**Background**

Small workshops and builders need to raise loads on their own, from an ordinary socket. They want a mini electric wire rope hoist that hangs from a square steel tube and is worked from a hand-held pendant. Our company makes small hoists and winches. This is a low-priced product, sold at 30,000 a year.

**Goals**

- Lift 500 kg on one line through at least 10 m, with two turns of rope left on the drum. With the customer's loose pulley block, lift 1000 kg through at least 5 m.
- Average at least 8 m/min over the whole lift at full load.
- Hold the load when the button is released or the mains fails; the rated load may sink 100 mm at most.
- Stop by itself at the top, with lowering still possible.
- Have an emergency stop on the pendant, and left and right buttons for an optional trolley.
- Allow the rope to be renewed while the hoist hangs in place.

**Constraints**

- Supply: 230 V, 50 Hz, single phase, 10 A at most.
- Duty: up to 2 minutes of running in any ten.
- Environment: dusty workshops and splashing water, IP54.
- Body without leads: 600 mm long and 200 mm wide at most. With the hook fully up, its saddle lies no more than 650 mm below the tube.
- Mass: 36 kg at most without the tube, so that two people can hang it.
- Strength: 125% of the rated load without lasting deformation.
- Tube: 40 x 40 mm, with corners of 4 mm radius. The trolley takes four M12 bolts at 322 x 100 mm, and plugs in with four 6.3 mm blades.
- Sheet steel comes in stock gauges only; there is 4.76 and 6.35 mm, but no 5 mm.
- The line that joins motor, gearbox and frame has hand tools and no press.

# The design

**What the load asks**

500 kg pulls the rope with 500 × 9.81 = 4.9 kN. On two lines the hoist carries 9.8 kN: one line on the drum, the other on the frame. The test load adds a quarter. Every piece between hook and tube must carry its share of this, and the brake must hold the drum's line without mains.

**Fitting 10 m of rope into 600 mm**

1. **Three layers on a short drum.** The rope is 6 mm, 7x19, grade 1870, on a barrel of 54 mm. One layer for 10 m takes 55 turns, or 330 mm of drum, and the body would be about 745 mm long. Two layers would fit, with 152 mm of drum. Three layers of 20 turns need only 121 mm and give 12 m. The price is torque: the top layer lies at a radius of 40.4 mm, against 35.2 for the second.

2. **Motor and drum end to end.** Side by side, the 145 mm drum flanges and the 153 mm motor add up to 298 mm, against 200 allowed. In line, the gearbox sits between them. The layshaft lies 75 mm under the motor axis, and the second stage comes back up, so the drum axis is only 15 mm under it. That keeps the hook high.

**Turning a fast motor into a slow drum**

3. **Two-pole motor.** The top layer asks 4.9 kN × 40.4 mm = 198 N m. A two-pole motor giving 3.9 N m at 2500 rpm does this through 62.3:1. A four-pole motor runs at half the speed and needs twice the torque, so about twice the 71 mm rotor core.

4. **Two spur stages.** One stage from a 10-tooth pinion would need a wheel of 623 teeth, 779 mm across at module 1.25. We use 10:110 at module 1.25 and 12:68 at module 1.5. At 92% efficiency the drum gets 3.9 × 62.3 × 0.92 = 224 N m. The second mesh carries 198 / 0.051 = 3.9 kN, hence its 34 mm face. Pinions and wheels are case-hardened 20MnCr5. The output wheel has a tight seat and two keys; the keys alone would see 132 MPa.

**Holding the load with no mains**

5. **The motor's own flux opens the brake.** A separate magnet brake needs its own coil and rectifier. Here, rotor teeth without a yoke send stator flux across a 0.6 mm gap into the brake disc and pull it out of its cone. When the flux dies, a 106 N spring shuts it. On a 20° cone of 64 mm mean radius, with friction of 0.35, that gives 106 × 0.064 × 0.35 / sin 20° = 7 N m. The load asks 198 / 62.3 = 3.2 N m.

6. **Two capacitors.** UP and DOWN each feed one of two like windings directly. Lowering puts 30 µF on the other winding, lifting 75 µF. The small one alone should not keep the motor excited if the mains fails while a load sinks. The stop button and the thermal switch open the capacitor loop as well.

**Carrying 9.8 kN to the tube**

7. **Folded channel frame.** A cast frame 490 mm long would need by far the largest die of the product. A channel of 3.04 mm S355 needs a blank and two folds. A pressed end plate carries the drum's far bearing, and its rim shrouds the drum flange.

8. **Straps.** The trolley's bolt pattern fixes their places, 322 mm apart. On two lines, with the rope at the drum's far end, the drum-end strap takes 9.3 of the 9.8 kN. A folded cross member under it leads the pull to the frame's sides; the other strap needs only a flat bar. The straps are C45, tempered to 32 HRC. At 6.35 mm we estimate 390 MPa at 1000 kg. At 4.76 mm the test load would give 390 × 1.78 × 1.25 = 868 MPa, over the yield of about 750. A gap of 42 mm leaves 1 mm of play on each side of the tube. So the straps do not clamp the hoist lengthwise, and a side pull could slide it off a free end. An M6 bolt with a locknut therefore goes through the tube just outside each strap. Its head stands 4 mm out, and the play on one side is never more than 2 mm, so the strap cannot pass. The user drills the two 6.6 mm holes at half the tube's height, where they weaken it least in bending.

9. **Gear case as a bracket.** It hangs from the frame on four M8 screws and carries the motor through the front cover. This saves a motor mount, but puts the load into A380 hanger walls.

**Both ends of the rope**

10. **Wedge in the barrel.** The tail loops round a wedge in a tapered slot in the barrel's wall, between the flanges. Pull tightens it, and a drift through the throat frees it, so the rope is renewed from below.

11. **Upper limit.** A 90 mm disc on the rope lifts a rod loop, whose paddle opens the UP line only. A spring under the disc can shorten by 68 mm as the hook runs on.

12. **Double line.** The hook itself hangs in a 22 x 36 mm slot in the frame's side.

**Keeping water out**

13. The terminal box and pendant are ABS. Each seam squeezes a 1.5 mm sponge cord to 1 mm between tongue and groove. A cast riser joins the box to the motor and carries the earth screw.

**How the pieces are made at 30,000 a year**

- Shield, cover, gear case and riser: die-cast A380 with draft, and 0.6 mm of stock on the main seats and joints of the first three.
- Most frame parts: blanked, folded or drawn, then welded and powder coated. The bush seat is bored after welding.
- Straps, latch, lever bracket and paddle: progressive dies.
- Motor shell: sawn from a finned 6063 extrusion and turned at both ends.
- Wheels: forged with thin webs, turned, hobbed and hardened.
- Hook: drop-forged 42CrMo4.
- Box, pendant, fan, cowl and striker: injection moulded.
- Bought: rope, ferrules, thimble, bearings, seals, keys, capacitors, switches, glands, fuse holder and fasteners.

**Order of assembly**

1. Weld frame and drum, bore, coat, and press in the bush.
2. Wind the stator and shrink the shell over it.
3. Cast the cage through core and pole stack, press in the shaft, grind and balance; add spring, brake disc and bearings.
4. Close the motor with four tie bolts. The bearing rings slide home, so no press is needed. A shim under the front bearing sets the brake gap.
5. Fill the gear case on the bench, grease it, and screw it to the cover.
6. Slide on the drum, lower the frame over it, and drive the four M8 screws.
7. Fit limit lever, riser, box and pendant.
8. Anchor the rope and wind it on under power.

**Check against the brief**

- 500 kg on one line: 224 N m available, 198 needed. Met by calculation; the motor's torque is to be measured. 1000 kg on two lines asks the same, plus the loose block's weight and friction, which are still to be added.
- Lift: met, 12 m with 3.5 turns left; nearly 6 m on two lines.
- Mean speed: 54 turns at 40 rpm for 12 m is 8.9 m/min. Met if the motor holds 2500 rpm; to be tested.
- Holding, with the button released or the mains off: the brake gives 7 N m and the load asks 3.2, by calculation.
- Sinking at power loss: estimated at 45 mm; to be tested.
- Stop at the top, with lowering free: not yet shown on one line, and missed on two. On one line the trip cuts the mains, but both capacitors stay on while UP is held. The run-on must be measured with an empty hook; if it exceeds the spring's 68 mm, the trip must open the capacitor loop too. The hung-up hook's last ferrule lies about 350 mm below the slot and the loop less than 200, so an ordinary block jams on the ferrule first: a trip that it reaches sooner must open the UP line, to be tested with the customer's block.
- Emergency stop and trolley buttons: met, with a latching stop that breaks both mains lines, and LEFT and RIGHT.
- Rope renewed in place: met.
- Current: 7.5 A expected, and 1 A for a trolley; to be measured.
- Duty: laid out for 2 minutes in ten; heating to be tested.
- IP54: to be tested.
- Length and width: met, 536 and 171 mm.
- Hook under the tube: met, 572 mm.
- Mass: we aim at 28 kg, but the parts add up to about 32. Either is under 36; to be weighed.
- 125% load: the hanger walls are the tightest cast section, at an estimated 94 MPa against a yield of 160; to be tested.
- Tube, trolley bolts and plug: met, with a 42 mm gap for the tube, M12 nuts at 322 x 100 mm and four 6.3 mm female contacts.
- Stock gauges, and no press on the line: met. The sheets are 1.21, 1.52, 2.66, 3.04, 4.76 and 6.35 mm, and the bearings closed on the line have sliding fits.
- Price: not costed.

Weak spots, accepted where no change is named:

- There is no overload stop and no lower limit. If DOWN is held too long, the rope winds on backwards, and the upper limit does not act. A switch that senses the rope's pull must open the UP line at overload, and one driven by the drum must cut the mains to the DOWN button alone while two turns are still on. The model that follows has neither these switches nor the other changes asked for in this section, and all of them hold up its release.
- UP must not follow DOWN within about 0.2 s under load. A delay relay must keep both mains and capacitors off UP until the brake has shut; it needs room in the box.
- The open brake hums, and its gap needs a new shim as the lining wears.

design.py (build123d, millimetres) builds the pieces and their assembly, and ends with product, the parts list, where each made piece names the folder of its shop programs. Its other words: bodies: what moves as one, the first standing still; joins: how the copies of a body hold; joints: a tree, each at 0 in the pose drawn; stops: copies that meet at the end of a range; couples: gears, screws, belts and cables; followers: pushed along until they touch; springs: their two ends; cables: drawn only; order: each copy with the way it comes from, and how far; show: about six seconds of the product at work; stands: false if it is held, hung or bolted down; mounted: what a wall, door or bench holds; slack: loose by nature, but captive; carries: the load of its use; yearly: how many are made in a year; spec: the ratings, loads, sizes and flows of such a product; drives: what moves each axis; tools: tool points with their payload; harnesses: wires and cables with their ends, holds and runs, cut to length; fills: oil, gas, sand, potting or vacuum in a vessel, not drawn. Part 1 of 5:

FILE: design.py
"""Mini electric wire rope hoist, 500/1000 kg, 230 V, with a five-button pendant."""
from math import acos, atan2, cos, degrees, hypot, pi, radians, sin, sqrt, tan

from build123d import *


# Stations (_X) run from the housing's open end toward the drum; heights (_Z) count from the motor axis.
AXIS_HEIGHT = 647.5
CAST_DRAFT, CORE_DRAFT, MOULD_DRAFT, PIN_DRAFT, FORGE_DRAFT = 1.5, 3, 1, 0.6, 7
PRESS, SLIP, WELD_PLAY = 0.03, 0.04, 0.1
STATOR_SHRINK, ROTOR_PRESS = 0.2, 0.04  # v6 in the shell, which goes on at 180 C and still grips at the cut-out's 130 C; s6 in the rotor core
JOURNAL_FIT, SEAT_FIT = 0.008, -0.02  # tight bearing rings: k5 on shafts, N7 in light metal
EASY_JOURNAL, FLOAT_FIT = -0.01, 0.012  # rings that slide home as motor and gearbox are closed: g5 on shafts, H7 in seats
CAST_STOCK, LEAD_IN, WALL_ROUND, CAST_ROUND, MOULD_ROUND = 0.6, 0.5, 1.5, 1, 0.7
CENTRE_D, CENTRE_DEPTH = 4.25, 3.68  # DIN 332 A 2 x 4.25 without its pilot
COARSE, TAP_DRILL = {4: 0.7, 5: 0.8, 6: 1, 8: 1.25}, {4: 3.3, 5: 4.2, 6: 5, 8: 6.8}  # ISO 261

# Housing and suspension
SHEET, SHEET_BEND = 3.04, 3.2
HOUSING_LENGTH, HOUSING_WIDTH, HOUSING_DEPTH, TOP_Z = 490, 168, 101, 89
SIDE_NOSE = [(0, 33), (14, 42.5), (30, 46.5)]  # station and depth of the swept edge
SIDE_SWEEP = [(50, 46.5), (155, 65.5), (239, HOUSING_DEPTH)]
CEILING_Z = TOP_Z - SHEET
HOOK_SLOT_X, HOOK_SLOT_DEPTH, HOOK_SLOT = 415, 62, (36, 22)  # for double-line work
LABEL_X, LABEL_Z, LABEL = 395.5, 25, (147, 62, 0.2)
END_RADIUS, END_DEPTH, END_X = 77, 13, 492
BOSS_D, BOSS_LENGTH, BOSS_SPIGOT_D = 37, 10, 32
BUSH_D, BUSH_FLANGE_D, BUSH_PRESS, GREASE_GROOVE = 26, 31, 0.05, (21.5, 2)
TUBE, TUBE_WALL, TUBE_CORNER, TUBE_Z, TUBE_X = 40, 2, 4, 135, (-220, 940)
STRAP_X, STRAP_WIDTH, STRAP_GAP, STRAP_SPAN = (139, 461), 35, 42, 134
STRAP_SHEET = 6.35  # 5 is not stocked, and 4.76 yields under the proof load
STRAP_CROWN, STRAP_BEND, STRAP_BOLT_Y = 11, 10.5, 50
STRAP_BOLTS = [(x, side * STRAP_BOLT_Y) for x in STRAP_X for side in (-1, 1)]
NUT_BAR, CROSS_DEPTH = (STRAP_WIDTH, 154, 4.76), 26
MOUNT_BAR, MOUNT_BAR_EDGE = (90, 25.4, 4.76), 2.3  # round-edged flat
MOUNT_BAR_Y, HANGER_Z = HOUSING_WIDTH / 2 - SHEET - SHEET_BEND + MOUNT_BAR_EDGE - MOUNT_BAR[1] / 2, CEILING_Z - MOUNT_BAR[2]
STRAP_HOLE_D, STRAP_HOLES = 13, [(0, -STRAP_BOLT_Y), (0, STRAP_BOLT_Y)]
TUBE_STOPS, TUBE_HOLE_D = [STRAP_X[0] - STRAP_WIDTH / 2 - 8, STRAP_X[1] + STRAP_WIDTH / 2 + 8], 6.6  # bolts through the tube, which keep the straps from sliding off its end
WELD_NUT, WELD_COLLAR, WELD_HOLE_D = (12, 19, 8.6), (14.7, 1.4), 14.8  # DIN 929 M12 as welded, its centring collar, and the collar's H11 hole

# Gears: module, teeth, profile shift
MOTOR_PINION, FIRST_WHEEL = (1.25, 10, 0.4), (1.25, 110, -0.4)
LAY_PINION, OUTPUT_WHEEL = (1.5, 12, 0.4), (1.5, 68, -0.4)
SPLINE = (1, 22, 0)
PRESSURE_ANGLE, BACKLASH = 20, 0.12
FIRST_RATIO, SECOND_RATIO = FIRST_WHEEL[1] / MOTOR_PINION[1], OUTPUT_WHEEL[1] / LAY_PINION[1]
LAY_Z = -MOTOR_PINION[0] * (MOTOR_PINION[1] + FIRST_WHEEL[1]) / 2
DRUM_Z = LAY_Z + LAY_PINION[0] * (LAY_PINION[1] + OUTPUT_WHEEL[1]) / 2

# ISO 15 bearings and DIN 3760 seals: bore, outside, width; DIN 6885 keys: width, height, length, depth in the shaft
B6203, B6204, B6205, B6301 = (17, 40, 12), (20, 47, 14), (25, 52, 15), (12, 37, 12)
REAR_SEAL, FRONT_SEAL, LIP_SQUEEZE = (17, 28, 5), (20, 35, 6), 0.15
WAVE_WASHER, WAVE_ROOM = (33, 39, 0.4), 2
LAY_KEY, WHEEL_KEY, DRUM_KEY, KEYWAY_R, HUB_KEYWAY_R = (5, 5, 18, 3), (8, 7, 28, 4), (8, 7, 32, 4), 0.381, 0.5
WHEEL_KEY_TURNS = (0, 180)  # two keys and a tight seat share the drum's torque
ABUTMENT = 3.5  # height of the shoulders behind outer rings
FAN_GROOVE, WHEEL_GROOVE, BEARING_GROOVE = (14.3, 1.1), (23.9, 1.3), (55, 2.15)  # DIN 471 15, DIN 471 25, DIN 472 52

# Gearbox
CASE_X, GASKET, CASE_LENGTH, CASE_WALL = 263, 0.5, 76, 3.5
COVER_X = CASE_X - GASKET
FLANGE_R, CASE_FLANGE, COVER_FLANGE = 78, 5.5, 5
COVER_BULGE, COVER_RECESS, COVER_BOSS = 7, 3, 9
FIRST_ROOM_R, FIRST_ROOM_DEPTH, OUTPUT_ROOM_R = 71.5, 26.5, 56.5
CASE_SCREWS = [(side * y, z) for y, z in ((24, 73.5), (71.3, -36.5), (65, -122)) for side in (-1, 1)]
CASE_EAR_D, EAR_BLEND, CASE_HOLE_D, TIE_BOSS_D = 13, 8, 5.5, 12.8
DOWELS, DOWEL, DOWEL_FIT = [(-32, 48), (73, -25)], (4, 10), 0.02  # ISO 2338, tight in the cover and easy in the case
MOUNT_X, MOUNT_Y, MOUNT_THREAD, MOUNT_DRILL, HANGER_PAD, HANGER_WIDTH, HANGER_WALL = (279, 326), 67, 19, 22, 27, 17.5, 6.5
HANGER_LEAN, HANGER_THROAT_Z = 13, 14  # the wall runs straight into the wheel's room, with a fillet that grows toward the drum
MOUNT_LENGTH, MOUNT_HEAD_D, MOUNT_HOLE_D, MOUNT_CLEAR_D = 25, 17.92, 13.5, 9  # ISO 10642 M8
MOUNT_SCREWS = [(x, side * MOUNT_Y) for x in MOUNT_X for side in (-1, 1)]
MOUNT_BAR_X, MOUNT_BAR_SINK_D = sum(MOUNT_X) / 2, MOUNT_HEAD_D - 2 * SHEET
MOUNT_BAR_HOLES = [(x - MOUNT_BAR_X, MOUNT_Y - MOUNT_BAR_Y) for x in MOUNT_X]
LAY_BOSS_R, LAY_SEAT_D, LAY_FLOAT = 23.5, 14, 0.2
LAY_X, LAY_PINION_X = COVER_X - B6301[2], (285.5, 322)
LAY_END_X, LAY_KEY_X = LAY_PINION_X[1] + B6301[2], (COVER_X + LAY_PINION_X[0]) / 2
FIRST_WHEEL_X, FIRST_FACE = 269.5, 15
OUTPUT_RIM_X, OUTPUT_FACE, OUTPUT_X, OUTPUT_BEARING_X = 286.5, 34, 291, 321  # the rim overhangs the hub and its circlip
# Forged wheels; a land on one end of the hub bears on a bearing's inner ring
FIRST_BLANK = {"gear": FIRST_WHEEL, "face": FIRST_FACE, "web": 4, "rim_r": 61, "hub_r": 15, "hub": (COVER_X - FIRST_WHEEL_X, LAY_PINION_X[0] - FIRST_WHEEL_X),
               "bore": LAY_SEAT_D, "key": LAY_KEY, "key_turns": (0,), "land_r": 9, "land_side": -1}
OUTPUT_BLANK = {"gear": OUTPUT_WHEEL, "face": OUTPUT_FACE, "web": 8, "rim_r": 41.5, "hub_r": 22, "hub": (OUTPUT_X - OUTPUT_RIM_X, OUTPUT_BEARING_X - OUTPUT_RIM_X),
                "bore": B6205[0], "key": WHEEL_KEY, "key_turns": WHEEL_KEY_TURNS, "bevel": 5, "land_side": 1}  # the forged bevel keeps the hub off the lugs of the DIN 472 ring

# Motor
SHELL_X, SHELL_LENGTH, SHELL_R, SHELL_BAND, SHELL_BORE = 62, 163, 71.5, 9, 133.5
FINS, FIN_R, FIN = 40, 76.5, 1.8
RAIL_WIDTH, RAIL_Z = 25, -76  # seat of the terminal riser
SPIGOT_D, SPIGOT_LENGTH, SPIGOT_PLAY = 138, 3, 0.07
TIE_R, TIE_ANGLE, TIE_LENGTH, TIE_BOSS_X, TIE_HOLE_D = 76.5, 49.5, 220, 248, 6.6
TIE_THREAD, TIE_DRILL = 10.5, 12  # blind, as the lower two lie over the grease
SHIELD_R, SHIELD_BAND, SHIELD_RIB_R, SHIELD_DEPTH = 73, 2, 82.5, 22
SHIELD_FIN, SHIELD_FIN_DRAFT, SHIELD_LUG = 3.2, 2.2, (45, 57.6)  # a lug lies between these angles
REAR_BEARING_X, FRONT_BEARING_X = 38, 231
# The brake gap is read as the end float of the shaft, pulled by its fan end; it is set by the shim under the 6204, which slides out with the rotor
BRAKE_SHIM, SHIM_X = (37, 47, 1), FRONT_BEARING_X + B6204[2]  # DIN 988, picked from 0.1 to 1.9
REAR_SEAL_X, FRONT_SEAL_X = REAR_BEARING_X - WAVE_ROOM - REAR_SEAL[2], SHIM_X + BRAKE_SHIM[2] + 0.5
SEAL_LAND_X = FRONT_SEAL_X + FRONT_SEAL[2] + 2  # the ground land runs on past the lip with any shim
COWL_X, COWL_WALL, COWL_SCREW_X, COWL_SCREW_ANGLE = 53, 2, 46.5, 55.5
COWL_HOLE_D, COWL_SEAT_R, COWL_THREAD, COWL_DRILL = 4.5, 85.2, 8, 10
COWL = [(85.3, 0), (84.9, -21), (82.5, -22), (81.5, -42), (64.5, -67.5)]  # radius and station from the rim
GRILLE_PITCH, GRILLE_HOLE, GRILLE_R, GRILLE_EYE_D = 8, 5.2, (9, 56), 6
FAN_X, FAN_HUB, FAN_SEAT_D, FAN_FLAT, FAN_R, FAN_BLADES = 9, 19, 15, 6, 72, 8
STATOR_X, STATOR_LENGTH, STATOR_D, STATOR_BORE, STATOR_SLOTS, LAMINATION = 97, 85, 135, 72, 24, 0.5
SLOT_R, SLOT_MOUTH, STATOR_TOOTH, SLOT_PITCH = (37.2, 50.5), 2.4, 4.4, 360 / STATOR_SLOTS
LINER, LINER_TIP_R, LINER_CUFF, WEDGE = 0.25, 37.6, 3, (4.6, 0.8)
VOLTS, HERTZ, WATTS, AMPS, TROLLEY_AMPS = 230, 50, 1600, 7.5, 1
RUN_UF, LIFT_UF, CAPACITOR_VOLTS, BLEED_KOHM = 30, 45, 450, 39  # lowering takes the first can, lifting both
PHASE_AMPS, RUN_AMPS, LIFT_AMPS = 10, 3.9, 5.9  # the most at 230 V, in a winding and in each can
COIL_SPANS, COIL_TURNS, COIL_WIRE = (7, 9, 11), 36, 1.12  # the concentric coils of one pole, in slots
END_TURNS, TIER_R, COIL_NECK, COIL_KNEE, COIL_LEG, COIL_ROUND = 27, 52.5, LINER_CUFF + 0.5, 11.5, 8, 2.2
# The end turns of each phase: inner radius, outer radius, and where they begin above the iron
INNER_TIER, OUTER_TIER = (SLOT_R[0] + WEDGE[1], TIER_R, COIL_KNEE + 1), (TIER_R + LINER, 62, COIL_NECK)
INNER_POLE, OUTER_POLE = 90, 0
LACING, STITCH_ANGLES, COLLAR_SPAN, BARRIER_SPAN = (1.5, 0.4), (15, 45, 75), 359, 87
THERMAL_SWITCH, THERMAL_ANGLE = (12, 22, 7), -150
ROTOR_X, ROTOR_LENGTH, AIR_GAP, ROTOR_SEAT_D, ROTOR_COLLAR_D = 111, 71, 0.6, 25, 27.5
BARS, BAR_D, BAR_R, SKEW, END_RING, END_RING_R, WAFTER = 18, 3.7, 32.7, SLOT_PITCH, 8, (24, 35.2), 9
CONE_R, CONE_ANGLE, CONE_LENGTH, LINING, BRAKE_GAP = 66.5, 20, 13, 3, 0.6
POLE_LENGTH, POLE_BORE, POLE_SLOT, CAGE_BORE = ROTOR_X - STATOR_X, 50, 3.9, 35
POLE_LIP = (54, 2.5)  # diameter and height of the cage's head over the poles
ROTOR_BLANK_D = STATOR_BORE - AIR_GAP  # core and poles as stamped; they are ground once they are cast together and on the shaft
POLE_FACE = (55, 0.2)  # inner diameter and depth of the face that is ground on the poles
WAFTER_R, BALANCE_PIN = 29.6, (3.5, 5)
ARMATURE_R, SPRING_POCKET, DISC_WEB, DISC_BOSS = (28, 35), 3, 4, 8
BRAKE_SPRING = {"wire": 2.5, "outer": 32, "active_coils": 3.5, "free_length": 56, "fitted_length": 32}  # 106 N: the cone holds 7 N m, the rated load asks 3.2
SPLINE_X, SPLINE_PLAY = (REAR_BEARING_X + B6203[2], ROTOR_X - BRAKE_SPRING["fitted_length"]), {"backlash": -0.08, "clearance": 0.3}
PINION_X = (FIRST_WHEEL_X - 3, FIRST_WHEEL_X + FIRST_FACE + LEAD_IN)

# Drum and rope
DRUM_X, DRUM_WIDTH, BARREL_D = 355, 121, 53.975
DRUM_FLANGE_R, DRUM_SHEET, DRUM_LIP, DRUM_LIP_BEND = 72.5, 4.76, 10, 4.8
HUB_D, HUB_NECK, JOURNAL_D, JOURNAL_PLAY, DRUM_COLLAR_D, END_FLOAT = 48, 9, 20, 0.14, 31, 1  # the bush closes by 0.04 as it is pressed in
WHEEL_KEY_X, DRUM_KEY_X = (OUTPUT_X + OUTPUT_BEARING_X) / 2, (DRUM_X + 13, DRUM_X + DRUM_WIDTH - 13)
ROPE, TURNS, TOP_TURNS, LAYERS, LIFT = 6, 20, 17, 3, 12000  # 3.5 turns stay on at full lift; the ferrules come up clear of the flange
LAYER_RISE = ROPE * sin(radians(60))
ROPE_R = BARREL_D / 2 + ROPE / 2 + (LAYERS - 1) * LAYER_RISE
ROPE_MARGIN = (DRUM_WIDTH - TURNS * ROPE) / 2
ROPE_X = DRUM_X + ROPE_MARGIN + TOP_TURNS * ROPE - ROPE / 2

# Rope anchor: the tail passes through a tapered slot in the barrel's wall, between the flanges, and is looped round a wedge
WINDOW, WINDOW_CORNER, WINDOW_R, WINDOW_TURN = (26, 17), 6, 40, 50
ANCHOR_R, ANCHOR_X, ANCHOR_SLOT, ANCHOR_THROAT, LEAD_OUT_R, LEAD_OUT_ANGLE, DEAD_TAIL = 19.5, 15, 6.35, -15, 12, 72, 16
ROPE_WEDGE_X, ROPE_WEDGE_R, ROPE_WEDGE_SHEET, WEDGE_TAPER = 5, (5.5, 3.5), 4.76, 7
BIGHT_R = ROPE_WEDGE_R[0] + ROPE / 2

# Hook end; drops count from the top of the stop sleeve
SLEEVE_Z, HOOK_YAW, ROPE_PAIR, ROPE_STUB = -269, -50, 6.1, 16
SLEEVE_LENGTH, SLEEVE_FLASH, EYE_SLEEVE_DROP = 29, (4, 1.5), 155
THIMBLE_DROP, THIMBLE_R, THIMBLE_SHEET = 229, 14, 1.2
STRIKER_D, STRIKER_HEIGHT, STRIKER_WALL = 90, 12, 2.5
STRIKER_POCKET, STRIKER_SLOT = (19, 18), ROPE + 1.2  # the pocket's bore and depth
ROPE_WASHER = (13, 24, 2.5)
BUFFER_SPRING = {"wire": 1.2, "outer": 18, "active_coils": 8.5, "free_length": 87, "fitted_length": 86}
BUFFER_STROKE = BUFFER_SPRING["fitted_length"] - STRIKER_POCKET[1]  # until the striker's hub lands on the washer
EYE_R, EYE_BAR, BOWL_DROP, BOWL_R = 16.5, 11, 84, 18
LATCH_PIVOT, LATCH_LUG, LATCH_SHEET, LATCH_LENGTH, LATCH_BACK = (14.5, -30), 9, 1.21, 38, 5.5
LATCH_WIDTH, LATCH_RIVET_D, LATCH_HOLE_D, LATCH_ANGLE, LATCH_SWING = 12, 2.5, 2.6, 2.7, 46.3
LATCH_WIRE, LATCH_COIL_R, LATCH_RISE, LATCH_LEGS = 0.7, 2.2, 2.4, [(150, 6.5), (14, 15)]  # a leg: its angle on the coil, and its length
SPRING_SLOT, SPRING_SLOT_AT = (32, 3.5), (25, -34)

# Limit lever; its own sizes count from the pivot
PIVOT_X, LEVER_Y, PIVOT_Z, LEVER_TILT = 312, -38, -150, 5
LUG_WIDTH, LUG_R, PIVOT_HOLE_D = 12, 6, 6.1
BRACKET_SHEET, BRACKET_WIDTH, BRACKET_ENDS, EAR_R = 2.66, 36, (-60.5, 19), 7
PADDLE_HOLE_D, SPRING_EYE_D, SPACER = 4.5, 3, (6.3, 9.525)
BRACKET_FLOOR = -(PIVOT_X - CASE_X) * sin(radians(LEVER_TILT)) - LUG_R * cos(radians(LEVER_TILT))
BRACKET_SOLE = BRACKET_FLOOR - BRACKET_SHEET
PADDLE_SHEET, PADDLE_WIDTH, PADDLE_SCREWS = 1.52, 29, [(-31, -10.5), (-47.5, -10.5)]
PADDLE = [(-63.3, BRACKET_SOLE - PADDLE_SHEET / 2), (-65.5, 15), (-76.3, 42), (-76.3, 65)]
LOOP_ROD, LOOP_WIDTH, LOOP_ENDS, LOOP_BEND, LOOP_GAP = 6.35, 56, (13, 206), 11, 1
LEVER_SPRING_X, LEVER_SPRING_Y = 243.5, -TIE_R * cos(radians(TIE_ANGLE))  # it hangs on a tie bolt
TRIP_Z = PIVOT_Z + BRACKET_SOLE - LOOP_ROD  # the striker's top when it has lifted the lever to its stop
LEVER_SPRING_EYE = (-56, LEVER_SPRING_Y - LEVER_Y)
SPACER_LENGTH = (BRACKET_WIDTH - LUG_WIDTH) / 2 - BRACKET_SHEET - 0.2

# Sealed seams of box and pendant: a sponge cord sticks in a groove in the middle of the wall, and a tongue squeezes it by a third
SEAM_WALL, SEAM_CORD, GROOVE, TONGUE = 3.3, 1.5, (1.2, 2.2), (1, 1.2)  # groove and tongue: width and depth
SEAL_SHEET, SEAL_ROOM = 1.2, 0.9  # flat gaskets, and the room that they are squeezed into
TAPPER_PILOT_D, TAPPER_HOLE_D, TAPPER_BOSS_D = 2.3, 3.2, 6  # for ISO 7049 ST 2.9
CAST_PILOT_D = 2.6  # for the same screw in cast aluminium, DIN 7975

# Junction box
RISER_X, RISER, RISER_WALL, BOX_X, BOX_Z = 185, (78, 64, 23), 3, 191.5, -86
BOX, BOX_WALL, BOX_CORNER, BASE_DEPTH, BODY_DEPTH, LID_DEPTH = (81, 86), 2.5, 4, 14, 50, 27
BAY, BAY_DEPTH, SHOULDER_R, LID_R, LID_PANEL = (102, 126), 20, 4.5, 22, (54, 84, 0.4)
RISER_SCREW_X, LEAD_HOLE_X, LEAD_HOLE_D, EARTH_AT = (162, 203.5), 215, 10, (167, -21)
RISER_RING, RING_SEAT, RISER_SINK = (6, 1.5), (9.2, 1.15), (10.6, 1.2)  # an O-ring round each riser screw, its seat, and the seat of the screw's head
DRAIN_X, DRAIN_WIDTH = (165, 200), 6  # notches down to the floor, in the riser's rear wall
EARTH_THREAD, EARTH_DRILL, TAPPER_DRILL = 9, 11, 7.2  # blind, as the riser's hollow is open to the weather
BASE_SCREWS = [(x, side * y) for x, y in ((158, 12), (214, 18)) for side in (-1, 1)]
BODY_SCREWS, POST_D, BODY_LUG, RISER_Z, EARTH_Z = [(0, -34.5), (0, 34.5)], 7, 3, BOX_Z + SEAL_ROOM, BOX_Z - BOX_WALL - 1
SEAM = [size + 2 * BASE_DEPTH * tan(radians(MOULD_DRAFT)) for size in BOX]
BAY_Y = (BAY[1] - SEAM[1]) / 2 - BODY_DEPTH * tan(radians(MOULD_DRAFT))  # bay and terminal room share their front
LID_SCREWS, LID_LUG, LID_LUG_D = [(side * 53.5, BAY_Y + end * 40) for side in (-1, 1) for end in (-1, 1)], 7, 7.6
GLAND_Y, GLAND_Z, GROMMET_Y, GROMMET_Z = (-1, 27), -111.2, -27, -114
SWITCH_Y, SWITCH_Z, SWITCH_NOSE, SWITCH_STROKE = -31, -110, 2.4, 4
PORTS = [*[(-1, y, GLAND_Z, 16.3) for y in GLAND_Y], (-1, GROMMET_Y, GROMMET_Z, 10), (1, SWITCH_Y, SWITCH_Z, 10.3)]  # side, place and bore
STRIP_X, STRIP_WAYS, STRIP_PITCH, STRIP_ENTRY, STRIP = 190, 8, 7.5, 6.5, (16, 10, 15)
CAN_D, CAN_LENGTHS, CAN_END_Y, CAN_SPACING, CRADLE_Y = 40, (75, 100), 77.5, 54, 12
CAN_STOP = (12, 1.6, 7)
CAN_CLAMP, CAN_CLAMP_Y, CAN_CLAMP_DROP, CAN_CLAMP_WALL, PAD = (30, 20, 14.5), 58, 17.5, 2, (80, 20, 3)  # the clamp's sole lies this far under the cans' axes
FUSE, FUSE_AMPS, FUSE_X, FUSE_Z, FUSE_HOLE_D = (5.2, 20), 10, 216, -113, 12.3  # IEC 60127 5 x 20
FUSE_NECK, FUSE_COLLAR, FUSE_BODY, FUSE_CAP, FUSE_DEPTH = (12, 9), (16, 2.5), (10, 26), (8, 5), 20  # diameters and lengths
STRIP_SCREWS = [(STRIP_X, side * 2 * STRIP_PITCH) for side in (-1, 1)]
SEAM_Z, LID_Z = BOX_Z - BASE_DEPTH, BOX_Z - BASE_DEPTH - BODY_DEPTH
CAN_Z, BAY_ROOF_Z = LID_Z - LID_DEPTH + BOX_WALL + CAN_D / 2, LID_Z + BAY_DEPTH - BOX_WALL

# Pendant; drops count from its top, depths from the seam
PENDANT_AT, PENDANT_YAW = (88, -50, -303), 8
PENDANT, PENDANT_WALL = (54, 226), 2.5
FRONT_WALL = 3.8  # the front's sides, so that the long lips of its groove fill
PENDANT_MIDDLE = (0, -PENDANT[1] / 2)
PANEL, RIM, HOOD, BACK, WELL_WIDTH = 21, 26, 35, 28, 38.5
HOOD_SLOPE, BACK_SLOPE, BACK_TOP = (54, 76), 55, 17
STOP_DROP, STOP_HOLE, STOP_STROKE, STOP_BEZEL = 70, 22.3, 4, 6  # IEC 60947 22 mm hole
STOP_CASE = (32, 28, 20)
BUTTON_DROP, BUTTON_PITCH, BUTTON_D, BUTTON_STROKE = 107, 30, 22, 3
BUTTONS = {"up": 0, "down": 180, "left": 90, "right": -90}  # the way each arrow points
BLOCK_FACE, BLOCK, BLOCK_SCREW_X, BLOCK_EAR = 10, (32, 59.6, 18), 11.5, 3
BUTTON_FLANGE, BUTTON_SEAL, TIE_BRIDGE = (25, 1.5), (25.4, 29.4, 10), (7, 10)
BUTTON_DROPS = [BUTTON_DROP + k * BUTTON_PITCH for k in range(len(BUTTONS))]
BLOCK_DROPS = [drop + BUTTON_PITCH / 2 for drop in BUTTON_DROPS[::2]]
BLOCK_SCREWS = [(side * BLOCK_SCREW_X, -drop) for drop in BLOCK_DROPS for side in (-1, 1)]
SHELL_SCREWS, SHELL_SCREW_SEAT = [(side * 21.5, -drop) for drop in (30, 125, 214) for side in (-1, 1)], 3
SEALING_WASHER = (2.9, 6, 0.8)
ENTRY_DEPTH, ENTRY_SCREW_X, ENTRY_HEIGHT, ENTRY_NUT = 9, 20, 10, 21
ENTRY_THREAD, ENTRY_NECK, ENTRY_BORE, ENTRY_FOOT_D, ENTRY_EYE_D = 25, 15, 10.5, 16, 7  # EN 60423 M25 x 1.5
ENTRY_SCREWS = [(-ENTRY_SCREW_X, 0), (ENTRY_SCREW_X, 0)]

# Leads
CABLE_D, TROLLEY_CABLE_D = 9.9, 7.5
JACKET_STUB = 14  # a jacket runs on this far behind its cord clamp
CLAMP_X, CLAMP, CLAMP_PITCH, CLAMP_GAP = 159.5, (6.4, 23, 3), 16.5, 6.5  # the cord clamp squeezes the trolley lead by 1
CLAMP_SCREWS, CLAMP_Z = [(CLAMP_X, GROMMET_Y + side * CLAMP_PITCH / 2) for side in (-1, 1)], GROMMET_Z + TROLLEY_CABLE_D / 2 - CLAMP_GAP
GRIP_DROP, GRIP_GAP = 13, 8.4  # the same clamp in the pendant squeezes its cable by 1.5
GRIP_SCREWS, GRIP_SEAT = [(side * CLAMP_PITCH / 2, -GRIP_DROP) for side in (-1, 1)], ENTRY_DEPTH + CABLE_D / 2 - GRIP_GAP
ENTRY_SEAL, ENTRY_SQUEEZE, ENTRY_TAKE_UP = (9.6, 18, 22), 3, 1  # the seal fills its room while the nut is still this far off the flange
CONNECTOR_AT, CONNECTOR_LEAN = (-109, -28, 46), (18, -10, 25)
TROLLEY_LEAD = [(-87, -17), (-60, -57), (-20, -91), (23, -115), (69, -130), (104, -129), (130, -118)]  # station and height
PENDANT_LEAD = [(94, -44, -205), (100, -22, -140)]
PLUG_AT = (235, 135, -135)


# ---------------------------------------------------------------- sketches and features

def polar(radius, angle):
    return radius * cos(radians(angle)), radius * sin(radians(angle))


def mirrored(angle):
    """An angle and its images in both centre lines."""
    return angle, 180 - angle, 180 + angle, -angle


def drafted(depth, angle=CAST_DRAFT):
    return depth * tan(radians(angle))


def drill_point(d, angle=140):
    return drafted(d / 2, 90 - angle / 2)


def outline(*corners, on=Plane.XY):
    """A polygon; a third number rounds that corner."""
    with BuildSketch() as sketch:
        with BuildLine():
            Polyline(*[corner[:2] for corner in corners], close=True)
        make_face()
        for x, y, radius in (corner for corner in corners if len(corner) == 3):
            fillet(sketch.vertices().sort_by_distance((x, y, 0))[0], radius)
    return on * sketch.sketch


def turned(*corners, at=(0, 0), mode=Mode.ADD):
    """Revolves a half section of (radius, height) about the upright through at."""
    revolve(outline(*corners, on=Plane((*at, 0), (1, 0, 0), (0, -1, 0))), Axis((*at, 0), (0, 0, 1)), mode=mode)


def shaft_end(radius, height, way, size=LEAD_IN):
    """The corners of a chamfer, in rising order; the round lies on from it that way. A negative size gives a bore's mouth."""
    return [(radius - size, height), (radius, height + way * abs(size))][::way]


def press_end(radius, height, way):
    """A lead-in of 15 degrees for a press fit or a seal's lip."""
    return [(radius - 0.4, height), (radius, height + way * 1.5)][::way]


def undercut(radius, height, way):
    """DIN 509 E 0.6 x 0.2 at a shoulder; the seat lies on from it that way."""
    return [(radius - 0.2, height, 0.6), (radius - 0.2, height + way * 1.2), (radius, height + way * 2)][::way]


def plain_bore(d, start, end):
    return [*shaft_end(d / 2, start, 1, -0.7), *shaft_end(d / 2, end, -1, -0.7)]


def between_centres(corners):
    """Revolves a shaft's outside, with a centre hole in each end."""
    start, end = corners[0][1], corners[-1][1]
    turned((0, start + CENTRE_DEPTH), (CENTRE_D / 2, start), *corners, (CENTRE_D / 2, end), (0, end - CENTRE_DEPTH))


def rounds(d, start, end, at=((0, 0),), on=Plane.XY, draft=0, mode=Mode.ADD):
    """Round bosses from start to end along the plane's normal; with draft they narrow toward the end."""
    way, length = on.z_dir * (1 if end > start else -1), abs(end - start)
    feet = [Plane(on.from_local_coords((*spot, start)), on.x_dir, way) for spot in at]
    add([Solid.make_cone(d / 2, d / 2 - drafted(length, draft), length, foot) if draft else Solid.make_cylinder(d / 2, length, foot) for foot in feet], mode=mode)


def holes(d, start, end, at=((0, 0),), on=Plane.XY, draft=0):
    rounds(d, start, end, at, on, draft, Mode.SUBTRACT)


def block(size, start, end, at=(0, 0), corner=0, on=Plane.XY, draft=0, mode=Mode.ADD):
    """A rectangular pad or pocket from start to end; with draft it narrows toward the end."""
    sections = []
    for level, less in ((start, 0), (end, drafted(abs(end - start), draft))):
        x, y, radius = size[0] / 2 - less, size[1] / 2 - less, (corner - less,) if corner else ()
        sections.append(outline(*[(at[0] + i * x, at[1] + j * y, *radius) for i, j in ((-1, -1), (1, -1), (1, 1), (-1, 1))], on=on.offset(level)))
    if draft:
        loft(sections, ruled=True, mode=mode)
    else:
        extrude(sections[0], end - start, dir=on.z_dir, mode=mode)


def pad(plan, start, end, draft, on=Plane.XY, mode=Mode.ADD):
    """A pad or pocket of any plan, which narrows toward the end."""
    rim = plan.face().outer_wire()
    loft([on.offset(start) * Face(rim), on.offset(end) * Face(rim.offset_2d(-drafted(abs(end - start), draft)))], ruled=True, mode=mode)


def bent_strip(path, thickness, radii, on):
    """The edge view of sheet along a centre line, with an inside radius at each bend."""
    points = [Vector(*point) for point in path]
    ways = [(b - a).normalized() for a, b in zip(points, points[1:])]
    sides = {1: [], -1: []}
    for point, before, after, radius in zip(points, [ways[0], *ways], [*ways, ways[-1]], [0, *radii, 0]):
        mitre = Vector(-(before + after).Y, (before + after).X) / (1 + before.dot(after))
        for side, corners in sides.items():
            spot, inside = point + mitre * side * thickness / 2, side * before.cross(after).Z > 0
            corners.append((spot.X, spot.Y, radius if inside else radius + thickness) if radius else (spot.X, spot.Y))
    return outline(*sides[-1], *sides[1][::-1], on=on)


def pan_form(plan, depth, bend, sheet, inset=0):
    """The solid inside a drawn pan's outer or inner face; its floor lies on top."""
    rim = plan.face().outer_wire()
    with BuildPart() as form:
        extrude(Plane.XY.offset(-inset) * Face(rim.offset_2d(-inset) if inset else rim), depth - inset, dir=(0, 0, -1))
        fillet(form.edges().group_by(Axis.Z)[-1], bend + sheet - inset)
    return form.part


def pressed_pan(plan, depth, bend, sheet):
    add(pan_form(plan, depth, bend, sheet))
    add(pan_form(plan, depth, bend, sheet, inset=sheet), mode=Mode.SUBTRACT)


def hexagon(flats, start, end, mode=Mode.ADD):
    extrude(outline(*[polar(flats / sqrt(3), 60 * k) for k in range(6)], on=Plane.XY.offset(start)), end - start, dir=(0, 0, 1), mode=mode)


def tip_radius(gear):
    module, teeth, shift = gear
    return module * (teeth / 2 + 1 + shift)


def tooth_outline(gear, backlash=0, clearance=0):
    """Involute teeth with the root fillet of an ISO 53 hob, the first on +X; clearance moves root and tip outward, for a splined bore."""
    module, teeth, shift = gear
    pressure, pitch, nose = radians(PRESSURE_ANGLE), module * teeth / 2, 0.38 * module
    base, tip, dedendum = pitch * cos(pressure), tip_radius(gear) + clearance, 1.25 * module - clearance
    sunk = dedendum - shift * module - nose
    aside = pi * module / 4 + backlash / 2 - dedendum * tan(pressure) - nose * (1 - sin(pressure)) / cos(pressure)

    def on_fillet(normal):
        across, out = sunk / tan(normal) + nose * cos(normal), pitch - sunk - nose * sin(normal)
        return hypot(across, out), 180 / teeth - degrees(atan2(across, out) - (sunk / tan(normal) - aside) / pitch)

    def on_involute(radius):
        roll = acos(base / radius)
        return radius, degrees((module * (pi / 2 + 2 * shift * tan(pressure)) - backlash) / (2 * pitch) + tan(pressure) - pressure - tan(roll) + roll)

    root = [on_fillet(radians(normal)) for normal in (PRESSURE_ANGLE, 28, 42, 65)]
    flank = [root[0], *[on_involute(root[0][0] + share * (tip - root[0][0])) for share in (0.15, 0.4, 0.7, 1)]]
    gap = [*root, (pitch - sunk - nose, 180 / teeth), *[(radius, 360 / teeth - angle) for radius, angle in root[::-1]]]
    edges = []
    for centre in (360 * k / teeth for k in range(teeth)):
        for side, curve in ((-1, flank), (1, flank), (1, gap)):
            edges.append(Edge.make_spline([Vector(*polar(radius, centre + side * angle)) for radius, angle in curve]))
        edges.append(Edge.make_three_point_arc(*[polar(tip, centre + side * flank[-1][1]) for side in (-1, 0, 1)]))
    return Wire(edges)


def toothed(gear, start, end, mode=Mode.ADD, **play):
    extrude(Plane.XY.offset(start) * Face(tooth_outline(gear, **play)), end - start, dir=(0, 0, 1), mode=mode)


def cut_teeth(gear, start, end):
    """Takes the gaps out of a turned blank."""
    with BuildPart() as gaps:
        rounds(3 * tip_radius(gear), start, end)
        toothed(gear, start, end, Mode.SUBTRACT)
    add(gaps.part, mode=Mode.SUBTRACT)


def key_shape(key, shaft_d, middle, mode=Mode.ADD, turn=0):
    """A round-ended key, or its seat, turned from the +X side of a shaft."""
    width, height, length, depth = key
    with BuildPart() as shape:
        with BuildSketch(Plane.YZ.offset(shaft_d / 2 - depth)):
            with Locations((0, middle)):
                SlotOverall(length, width, rotation=90)
        extrude(amount=height)
        fillet(shape.edges().filter_by(Plane.YZ), KEYWAY_R)
    add(Rot(0, 0, turn) * shape.part, mode=mode)


def keyway_reach(key, d):
    _, height, _, depth = key
    return d / 2 + height - depth + 0.3


def keyway(key, d, start, end, turn=0):
    block((keyway_reach(key, d), key[0]), start, end, at=(keyway_reach(key, d) / 2, 0), corner=HUB_KEYWAY_R, on=Plane.XY.rotated((0, 0, turn)), mode=Mode.SUBTRACT)


def bored(corners, at=(0, 0)):
    """Takes out all that lies inside a half section."""
    turned((0, corners[0][1]), *corners, (0, corners[-1][1]), at=at, mode=Mode.SUBTRACT)


def ring_groove(groove, end, surface_d, at=(0, 0)):
    d, width = groove
    turned((d / 2, end - width), (d / 2, end), (surface_d / 2, end), (surface_d / 2, end - width), at=at, mode=Mode.SUBTRACT)


def blind_thread(d, thread_depth, drill_depth, mouth):
    """A tapped hole behind the plane of its mouth, with the drill's run-on."""
    core = TAP_DRILL[d]
    with BuildPart() as hole:
        turned((0, 1), (d / 2, 1), (d / 2, -thread_depth), (core / 2, -thread_depth), (core / 2, -drill_depth), (0, -drill_depth - drill_point(core)))
    add(Location(mouth) * hole.part, mode=Mode.SUBTRACT)


def rib(corners, thickness, place=Location()):
    """A cast rib through corners of (x, height); it thins from the height of the first corner."""
    root = corners[0][1]
    crest = max((corner[1] for corner in corners), key=lambda height: abs(height - root))
    with BuildPart() as web:
        block((4 * FLANGE_R, thickness), root, crest, draft=MOULD_DRAFT)
        extrude(outline(*corners, on=Plane.XZ), thickness, both=True, mode=Mode.INTERSECT)
    add(place * web.part)


def inside_corners(part):
    """The sharp hollow edges of a solid."""
    first_side, corners = {}, ShapeList()
    for face in part.faces():
        for edge in face.edges():
            normal = face.normal_at(edge @ 0.5)
            if edge in first_side and normal.cross(first_side[edge]).dot(edge % 0.5) < -0.3:
                corners.append(edge)
            first_side[edge] = normal
    return corners


def blend(part, radius=CAST_ROUND, where=lambda point: True):
    """Rounds the hollow edges whose middles lie in a region."""
    fillet([edge for edge in inside_corners(part) if where(edge @ 0.5)], radius)


def bosses(d, base, top, at):
    """Cast bosses that blend into the face at base."""
    sunk, foot = base + (0.5 if top < base else -0.5), d / 2 + CAST_ROUND
    with BuildPart() as boss:
        turned((0, sunk), (foot, sunk), (foot, base), (d / 2, base, CAST_ROUND), (d / 2 - drafted(abs(top - base), CORE_DRAFT), top), (0, top))
    add([Pos(place) * boss.part for place in at])


def pocket(size, start, end, at, corner, on=Plane.XY, draft=2):
    """A cored pocket with a rounded floor."""
    with BuildPart() as core:
        block(size, start, end, at, corner, on, draft)
        fillet(core.edges().group_by(Axis(on.origin, on.z_dir * (end - start)))[-1], CAST_ROUND)
    add(core.part, mode=Mode.SUBTRACT)


def wire_along(path, d):
    """Round wire, rod or rope along a path."""
    sweep(Face(Wire.make_circle(d / 2, Plane(path @ 0, z_dir=path % 0))), path)


def radial(angle, height):
    """The plane through the axis whose normal points outward at that angle."""
    return Plane((0, 0, height), (0, 0, 1), (*polar(1, angle), 0))


TIES = [polar(TIE_R, angle) for angle in mirrored(TIE_ANGLE)]


# ---------------------------------------------------------------- housing and suspension

def housing_fold():
    side, top = (HOUSING_WIDTH - SHEET) / 2, -SHEET / 2
    return [(-side, -HOUSING_DEPTH), (-side, top), (side, top), (side, -HOUSING_DEPTH)], SHEET, [SHEET_BEND] * 2, Plane.YZ


def housing_channel():
    """Inverted channel; origin on top, at the open end."""
    nose, swept = [[(x, -depth) for x, depth in edge] for edge in (SIDE_NOSE, SIDE_SWEEP)]
    with BuildPart() as housing:
        extrude(bent_strip(*housing_fold()), HOUSING_LENGTH, dir=(1, 0, 0))
        with BuildSketch(Plane.XZ):
            with BuildLine():
                ThreePointArc(*nose)
                Line(nose[-1], swept[0])
                ThreePointArc(*swept)
                Polyline(swept[-1], (swept[-1][0], -HOUSING_DEPTH - 1), (0, -HOUSING_DEPTH - 1), nose[0])
            make_face()
        extrude(amount=HOUSING_WIDTH, both=True, mode=Mode.SUBTRACT)
        holes(STRAP_HOLE_D, 0, -SHEET, STRAP_BOLTS)
        with BuildSketch(Plane.XZ):
            with Locations((HOOK_SLOT_X, -HOOK_SLOT_DEPTH)):
                SlotOverall(*HOOK_SLOT, rotation=90)
        extrude(amount=-HOUSING_WIDTH, mode=Mode.SUBTRACT)
    return housing.part


def make_housing():
    with BuildPart() as housing:
        add(housing_channel())
        holes(MOUNT_HOLE_D, 0, -SHEET, MOUNT_SCREWS)
        holes(MOUNT_HEAD_D, 0, -SHEET, MOUNT_SCREWS, draft=45)
    return housing.part


def make_nut_bar():
    """Flat, to pass over the motor; it carries the nuts of the lightly loaded strap"""
    with BuildPart() as bar:
        block(NUT_BAR[:2], 0, NUT_BAR[2], corner=4)
        holes(WELD_HOLE_D, 0, NUT_BAR[2], STRAP_HOLES)
    return bar.part


def make_mount_bar():
    """Welded into the housing's corner, it seats two screws of the gear case and leads the drum's torque into the side; origin in the middle of its top"""
    length, width, thickness = MOUNT_BAR
    with BuildPart() as bar:
        block((width, thickness), -length / 2, length / 2, at=(0, -thickness / 2), corner=MOUNT_BAR_EDGE, on=Plane.YZ)
        with Locations(*MOUNT_BAR_HOLES):
            CounterSinkHole(MOUNT_CLEAR_D / 2, MOUNT_BAR_SINK_D / 2, counter_sink_angle=90)
    return bar.part


def cross_member_fold():
    side = (STRAP_WIDTH - SHEET) / 2
    return [(-side, CROSS_DEPTH), (-side, SHEET / 2), (side, SHEET / 2), (side, CROSS_DEPTH)], SHEET, [SHEET_BEND] * 2, Plane.XZ


def cross_channel():
    """Channel over the drum that leads the strap's pull out to the housing's sides"""
    web, wall, step = NUT_BAR[1] / 2, HOUSING_WIDTH / 2 - SHEET, SHEET + SHEET_BEND + 2
    end = [(web, -1), (web, step, 1.6), (wall, step, 1.6), (wall, CROSS_DEPTH, 2)]
    with BuildPart() as member:
        extrude(bent_strip(*cross_member_fold()), wall, both=True)
        extrude(outline(*end, *[(-y, *rest) for y, *rest in end[::-1]], on=Plane.YZ), STRAP_WIDTH, both=True, mode=Mode.INTERSECT)
    return member.part


def make_cross_member():
    with BuildPart() as member:
        add(cross_channel())
        holes(WELD_HOLE_D, 0, SHEET, STRAP_HOLES)
    return member.part


def end_plate_pan():
    half, top, waist = HOUSING_WIDTH / 2 - SHEET, CEILING_Z - DRUM_Z, 40
    leave = degrees(atan2(waist, half) - acos(END_RADIUS / hypot(half, waist)))
    with BuildSketch() as plan:
        with BuildLine():
            ThreePointArc(polar(END_RADIUS, 180 - leave), (0, -END_RADIUS), polar(END_RADIUS, leave))
            Polyline(polar(END_RADIUS, leave), (half, waist), (half, top), (-half, top), (-half, waist), polar(END_RADIUS, 180 - leave))
        make_face()
        fillet(plan.vertices().filter_by_position(Axis.Y, waist - 1, waist + 1), 100)
        fillet(plan.vertices().group_by(Axis.Y)[-1], 15)
    return plan.sketch, END_DEPTH, SHEET_BEND, SHEET


def make_end_plate():
    """Pressed pan whose rim shrouds the drum flange; origin on the drum axis, at the outer face."""
    with BuildPart() as plate:
        pressed_pan(*end_plate_pan())
        holes(BOSS_SPIGOT_D + WELD_PLAY, 0, -SHEET)
    return plate.part


def bush_boss_section():
    """Outside and bore, each from the spigot's end; origin on the end plate's face."""
    spigot, collar = BOSS_SPIGOT_D / 2, BOSS_D / 2
    return [*shaft_end(spigot, -SHEET, 1), (spigot, 0), (collar, 0), (collar, BOSS_LENGTH, 3), (collar - 4, BOSS_LENGTH)], plain_bore(BUSH_D, -SHEET, BOSS_LENGTH)


def make_bush_boss():
    outside, bore = bush_boss_section()
    with BuildPart() as boss:
        turned(*outside, *bore[::-1])
    return boss.part


def drum_bush_section():
    """Outside and bore, each from the flange."""
    face, seat = DRUM_X + DRUM_WIDTH + HUB_NECK + END_FLOAT - END_X, (BUSH_D + BUSH_PRESS) / 2
    outside = [*shaft_end(BUSH_FLANGE_D / 2, face, 1), (BUSH_FLANGE_D / 2, -SHEET), (seat, -SHEET), *press_end(seat, BOSS_LENGTH, -1)]
    return outside, plain_bore(JOURNAL_D, face, BOSS_LENGTH)


def make_drum_bush():
    """Flanged bronze bush with a groove that is packed with grease; its flange sets the drum's end float."""
    outside, bore = drum_bush_section()
    with BuildPart() as bush:
        turned(*outside, *bore[::-1])
        ring_groove(GREASE_GROOVE, GREASE_GROOVE[1], JOURNAL_D)
    return bush.part


def strap_fold():
    play = (STRAP_GAP - TUBE) / 2
    reach = STRAP_CROWN - TUBE_CORNER
    crown = TUBE_Z + TUBE / 2 - TOP_Z + reach - sqrt(reach ** 2 - (reach - play) ** 2) + STRAP_SHEET / 2
    leg, foot = (STRAP_GAP + STRAP_SHEET) / 2, STRAP_SHEET / 2
    path = [(-STRAP_SPAN / 2, foot), (-leg, foot), (-leg, crown), (leg, crown), (leg, foot), (STRAP_SPAN / 2, foot)]
    return path, STRAP_SHEET, [STRAP_BEND, STRAP_CROWN, STRAP_CROWN, STRAP_BEND], Plane.YZ


def bent_strap(hole_d):
    with BuildPart() as strap:
        extrude(bent_strip(*strap_fold()), STRAP_WIDTH / 2, both=True)
        fillet([edge for edge in strap.edges().filter_by(Axis.Z) if abs(edge.center().Y) > STRAP_BOLT_Y], 3)
        holes(hole_d, 0, STRAP_SHEET, STRAP_HOLES)
    return strap.part


def make_strap():
    """Tempered, hat-shaped strap that bears on the corners of a 40 x 40 tube; its legs keep the hoist from rolling by more than 2 degrees. Origin under its feet."""
    return bent_strap(STRAP_HOLE_D)


def make_support_tube():
    with BuildPart() as tube:
        block((TUBE, TUBE), *TUBE_X, corner=TUBE_CORNER)
        block((TUBE - 2 * TUBE_WALL,) * 2, *TUBE_X, corner=TUBE_CORNER - TUBE_WALL, mode=Mode.SUBTRACT)
        holes(TUBE_HOLE_D, -TUBE, TUBE, [(0, x) for x in TUBE_STOPS], Plane.YZ)
    return tube.part


def make_rating_label():
    with BuildPart() as label:
        block(LABEL[:2], 0, LABEL[2], corner=1)
    return label.part


# ---------------------------------------------------------------- motor and brake

def shell_profile():
    """The extrusion: round-tipped fins, and a flat rail in place of the lowest three."""
    with BuildSketch() as profile:
        with PolarLocations(SHELL_R, FINS):
            SlotOverall(2 * (FIN_R - SHELL_R), FIN)
        with Locations((0, RAIL_Z + 5)):
            Rectangle(RAIL_WIDTH + 4, 20, mode=Mode.SUBTRACT)
            RectangleRounded(RAIL_WIDTH, 10, 1)
        Circle(SHELL_R)
        fillet([corner for corner in profile.vertices() if abs(hypot(corner.X, corner.Y) - SHELL_R) < 0.001], 0.8)
        Circle(SHELL_BORE / 2, mode=Mode.SUBTRACT)
    return profile.sketch


def shell_bores():
    """The rear recess with the stator's seat, and the front recess, each from its mouth."""
    recess, seat, depth, shoulder = SPIGOT_D / 2, STATOR_D / 2, SPIGOT_LENGTH + 0.5, STATOR_X + STATOR_LENGTH - SHELL_X
    rear = [(recess + 0.3, 0), (recess, 0.3), (recess, depth), (seat + 0.5, depth), (seat, depth + 2), (seat, shoulder), (SHELL_BORE / 2, shoulder)]
    return rear, [(recess + 0.3, SHELL_LENGTH), (recess, SHELL_LENGTH - 0.3), (recess, SHELL_LENGTH - depth), (SHELL_BORE / 2, SHELL_LENGTH - depth)]


def make_motor_shell():
    """Finned extrusion, turned plain at both ends; origin at the rear face."""
    with BuildPart() as shell:
        extrude(Plane.XY.offset(SHELL_BAND) * shell_profile(), SHELL_LENGTH - 2 * SHELL_BAND)
        add(make_ring(SHELL_BORE, 2 * SHELL_R, SHELL_LENGTH))
        for bore in shell_bores():
            bored(bore)
        holes(5, 60, -RAIL_Z, [(0, x - SHELL_X) for x in RISER_SCREW_X], Plane.XZ)
        holes(LEAD_HOLE_D, 60, -RAIL_Z, [(0, LEAD_HOLE_X - SHELL_X)], Plane.XZ)
    return shell.part


def slot_side(x, inset=0):
    """Half the width of a stator slot, between teeth of even width."""
    half_pitch = pi / STATOR_SLOTS
    return x * tan(half_pitch) - (STATOR_TOOTH / 2 + inset) / cos(half_pitch)


def slot_round():
    """Centre and radius of a slot's round bottom."""
    centre = (SLOT_R[1] + STATOR_TOOTH / 2) / (1 + sin(pi / STATOR_SLOTS))
    return centre, SLOT_R[1] - centre

def stator_slot(near, inset=0):
    centre, radius = slot_round()
    bottom = [Vector(centre, 0) + Vector(*polar(radius - inset, side * (90 + 180 / STATOR_SLOTS))) for side in (-1, 0, 1)]
    with BuildSketch() as slot:
        with BuildLine():
            ThreePointArc(*bottom)
            Polyline(bottom[-1], (near, slot_side(near, inset)), (near, -slot_side(near, inset)), bottom[0])
        make_face()
    return slot.sketch


def stator_slots(near, inset=0):
    slot = stator_slot(near, inset).face()
    with BuildSketch() as slots:
        with PolarLocations(0, STATOR_SLOTS):
            add(slot.fillet_2d(0.3, slot.vertices().group_by(Axis.X)[0]))
    return slots.sketch


def stator_stack(outside_d):
    slots = stator_slots(SLOT_R[0])
    with BuildPart() as core:
        with BuildSketch():
            Circle(outside_d / 2)
            Circle(STATOR_BORE / 2, mode=Mode.SUBTRACT)
            add(slots, mode=Mode.SUBTRACT)
            with PolarLocations(STATOR_BORE / 2, STATOR_SLOTS):
                Rectangle(4, SLOT_MOUTH, mode=Mode.SUBTRACT)
        extrude(amount=STATOR_LENGTH)
    return core.part


def make_stator_core():
    return stator_stack(STATOR_D + STATOR_SHRINK)


def make_slot_liner():
    """Film trough between winding and iron, standing out at both ends; origin on the motor axis"""
    with BuildPart() as liner:
        for near, inset, mode in ((LINER_TIP_R, 0, Mode.ADD), (SLOT_R[0], LINER, Mode.SUBTRACT)):
            extrude(Plane.XY.offset(-LINER_CUFF) * stator_slot(near, inset), STATOR_LENGTH + 2 * LINER_CUFF, dir=(0, 0, 1), mode=mode)
    return liner.part


def make_slot_wedge():
    """Fibre strip that shuts a slot behind the tooth tips"""
    with BuildPart() as wedge:
        block((WEDGE[0], STATOR_LENGTH + 2 * LINER_CUFF), 0, WEDGE[1], corner=1.5)
    return wedge.part


def coil_levels(tier):
    """The heights above the iron between which the coils of a pole arch, the shortest first."""
    floor = tier[2]
    return [floor + (END_TURNS - floor) * k / len(COIL_SPANS) for k in range(len(COIL_SPANS) + 1)]


def coil_sides(pole, span):
    return [centre + side * span * SLOT_PITCH / 2 for centre in (pole, pole + 180) for side in (-1, 1)]


def coil_leg(inner, outer, top):
    with BuildPart() as leg:
        block((outer - inner, COIL_LEG), COIL_NECK, top, at=((inner + outer) / 2, 0), corner=COIL_ROUND)
        fillet(leg.edges().group_by(Axis.Z)[-1], COIL_ROUND - 0.5)
    return leg.part


def coil_heads(tier, pole):
    """The end turns of one phase, standing on z = 0; the outer phase ducks out under the inner one."""
    (inner, outer, _), levels, heads = tier, coil_levels(tier), []
    for span, under, top in zip(COIL_SPANS, levels, levels[1:]):
        with BuildPart() as arch:
            with BuildSketch(Plane.XY.offset(under)):
                SlotArc(Edge.make_three_point_arc(*[polar((inner + outer) / 2, side * span * SLOT_PITCH / 2) for side in (-1, 0, 1)]), outer - inner)
            extrude(amount=min(top + COIL_ROUND / 3, END_TURNS) - under, dir=(0, 0, 1))
            fillet(arch.edges().filter_by(Axis.Z, reverse=True), COIL_ROUND)
        legs = [coil_leg(inner + 0.3, outer - 1, (under + top) / 2), coil_leg(INNER_TIER[0] + 0.3, outer - 1, COIL_KNEE)]
        heads += [Rot(0, 0, centre) * arch.part for centre in (pole, pole + 180)]
        heads += [Rot(0, 0, angle) * leg for angle in coil_sides(pole, span) for leg in legs[:1 if tier is INNER_TIER else 2]]
    with BuildPart() as turns:
        add(heads)
    return turns.part


def phase_winding(tier, pole):
    """Two groups of three concentric coils in series, as the room that they fill; pole is the angle of one group's middle"""
    heads, (inner, outer, _) = coil_heads(tier, pole), tier
    with BuildPart() as side:
        extrude(Plane.XY.offset(-COIL_NECK) * stator_slot(INNER_TIER[0], LINER), STATOR_LENGTH + 2 * COIL_NECK, dir=(0, 0, 1))
    with BuildPart() as winding:
        add([Rot(0, 0, angle) * side.part for span in COIL_SPANS for angle in coil_sides(pole, span)])
        add([Rot(180, 0, 0) * heads, Pos(0, 0, STATOR_LENGTH) * heads])
        if tier is OUTER_TIER:  # the sleeved link between the groups
            rounds(3, -COIL_LEG, COIL_LEG, [((inner + outer) / 2, STATOR_LENGTH + sum(coil_levels(tier)[-2:]) / 2)], Plane.YZ)
    return winding.part


def make_inner_winding():
    """Phase U, on the mains while lifting."""
    return phase_winding(INNER_TIER, INNER_POLE)


def make_outer_winding():
    """Phase Z, on the mains while lowering."""
    return phase_winding(OUTER_TIER, OUTER_POLE)


def make_phase_collar():
    """Film band between the two tiers of end turns"""
    with BuildPart() as collar:
        with BuildSketch(Plane.XZ):
            with Locations((INNER_TIER[1], INNER_TIER[2])):
                Rectangle(LINER, END_TURNS - INNER_TIER[2], align=Align.MIN)
        revolve(axis=Axis.Z, revolution_arc=COLLAR_SPAN)
    return collar.part


def make_phase_barrier():
    """Film sector between the outer phase's knees and the inner phase's arches"""
    inner, outer, _ = INNER_TIER
    with BuildPart() as barrier:
        with BuildSketch(Plane.XZ):
            with Locations((inner, 0)):
                Rectangle(outer - inner, LINER, align=Align.MIN)
        revolve(axis=Axis.Z, revolution_arc=BARRIER_SPAN)
        fillet(barrier.edges().filter_by(Axis.Z), 2)
    return barrier.part
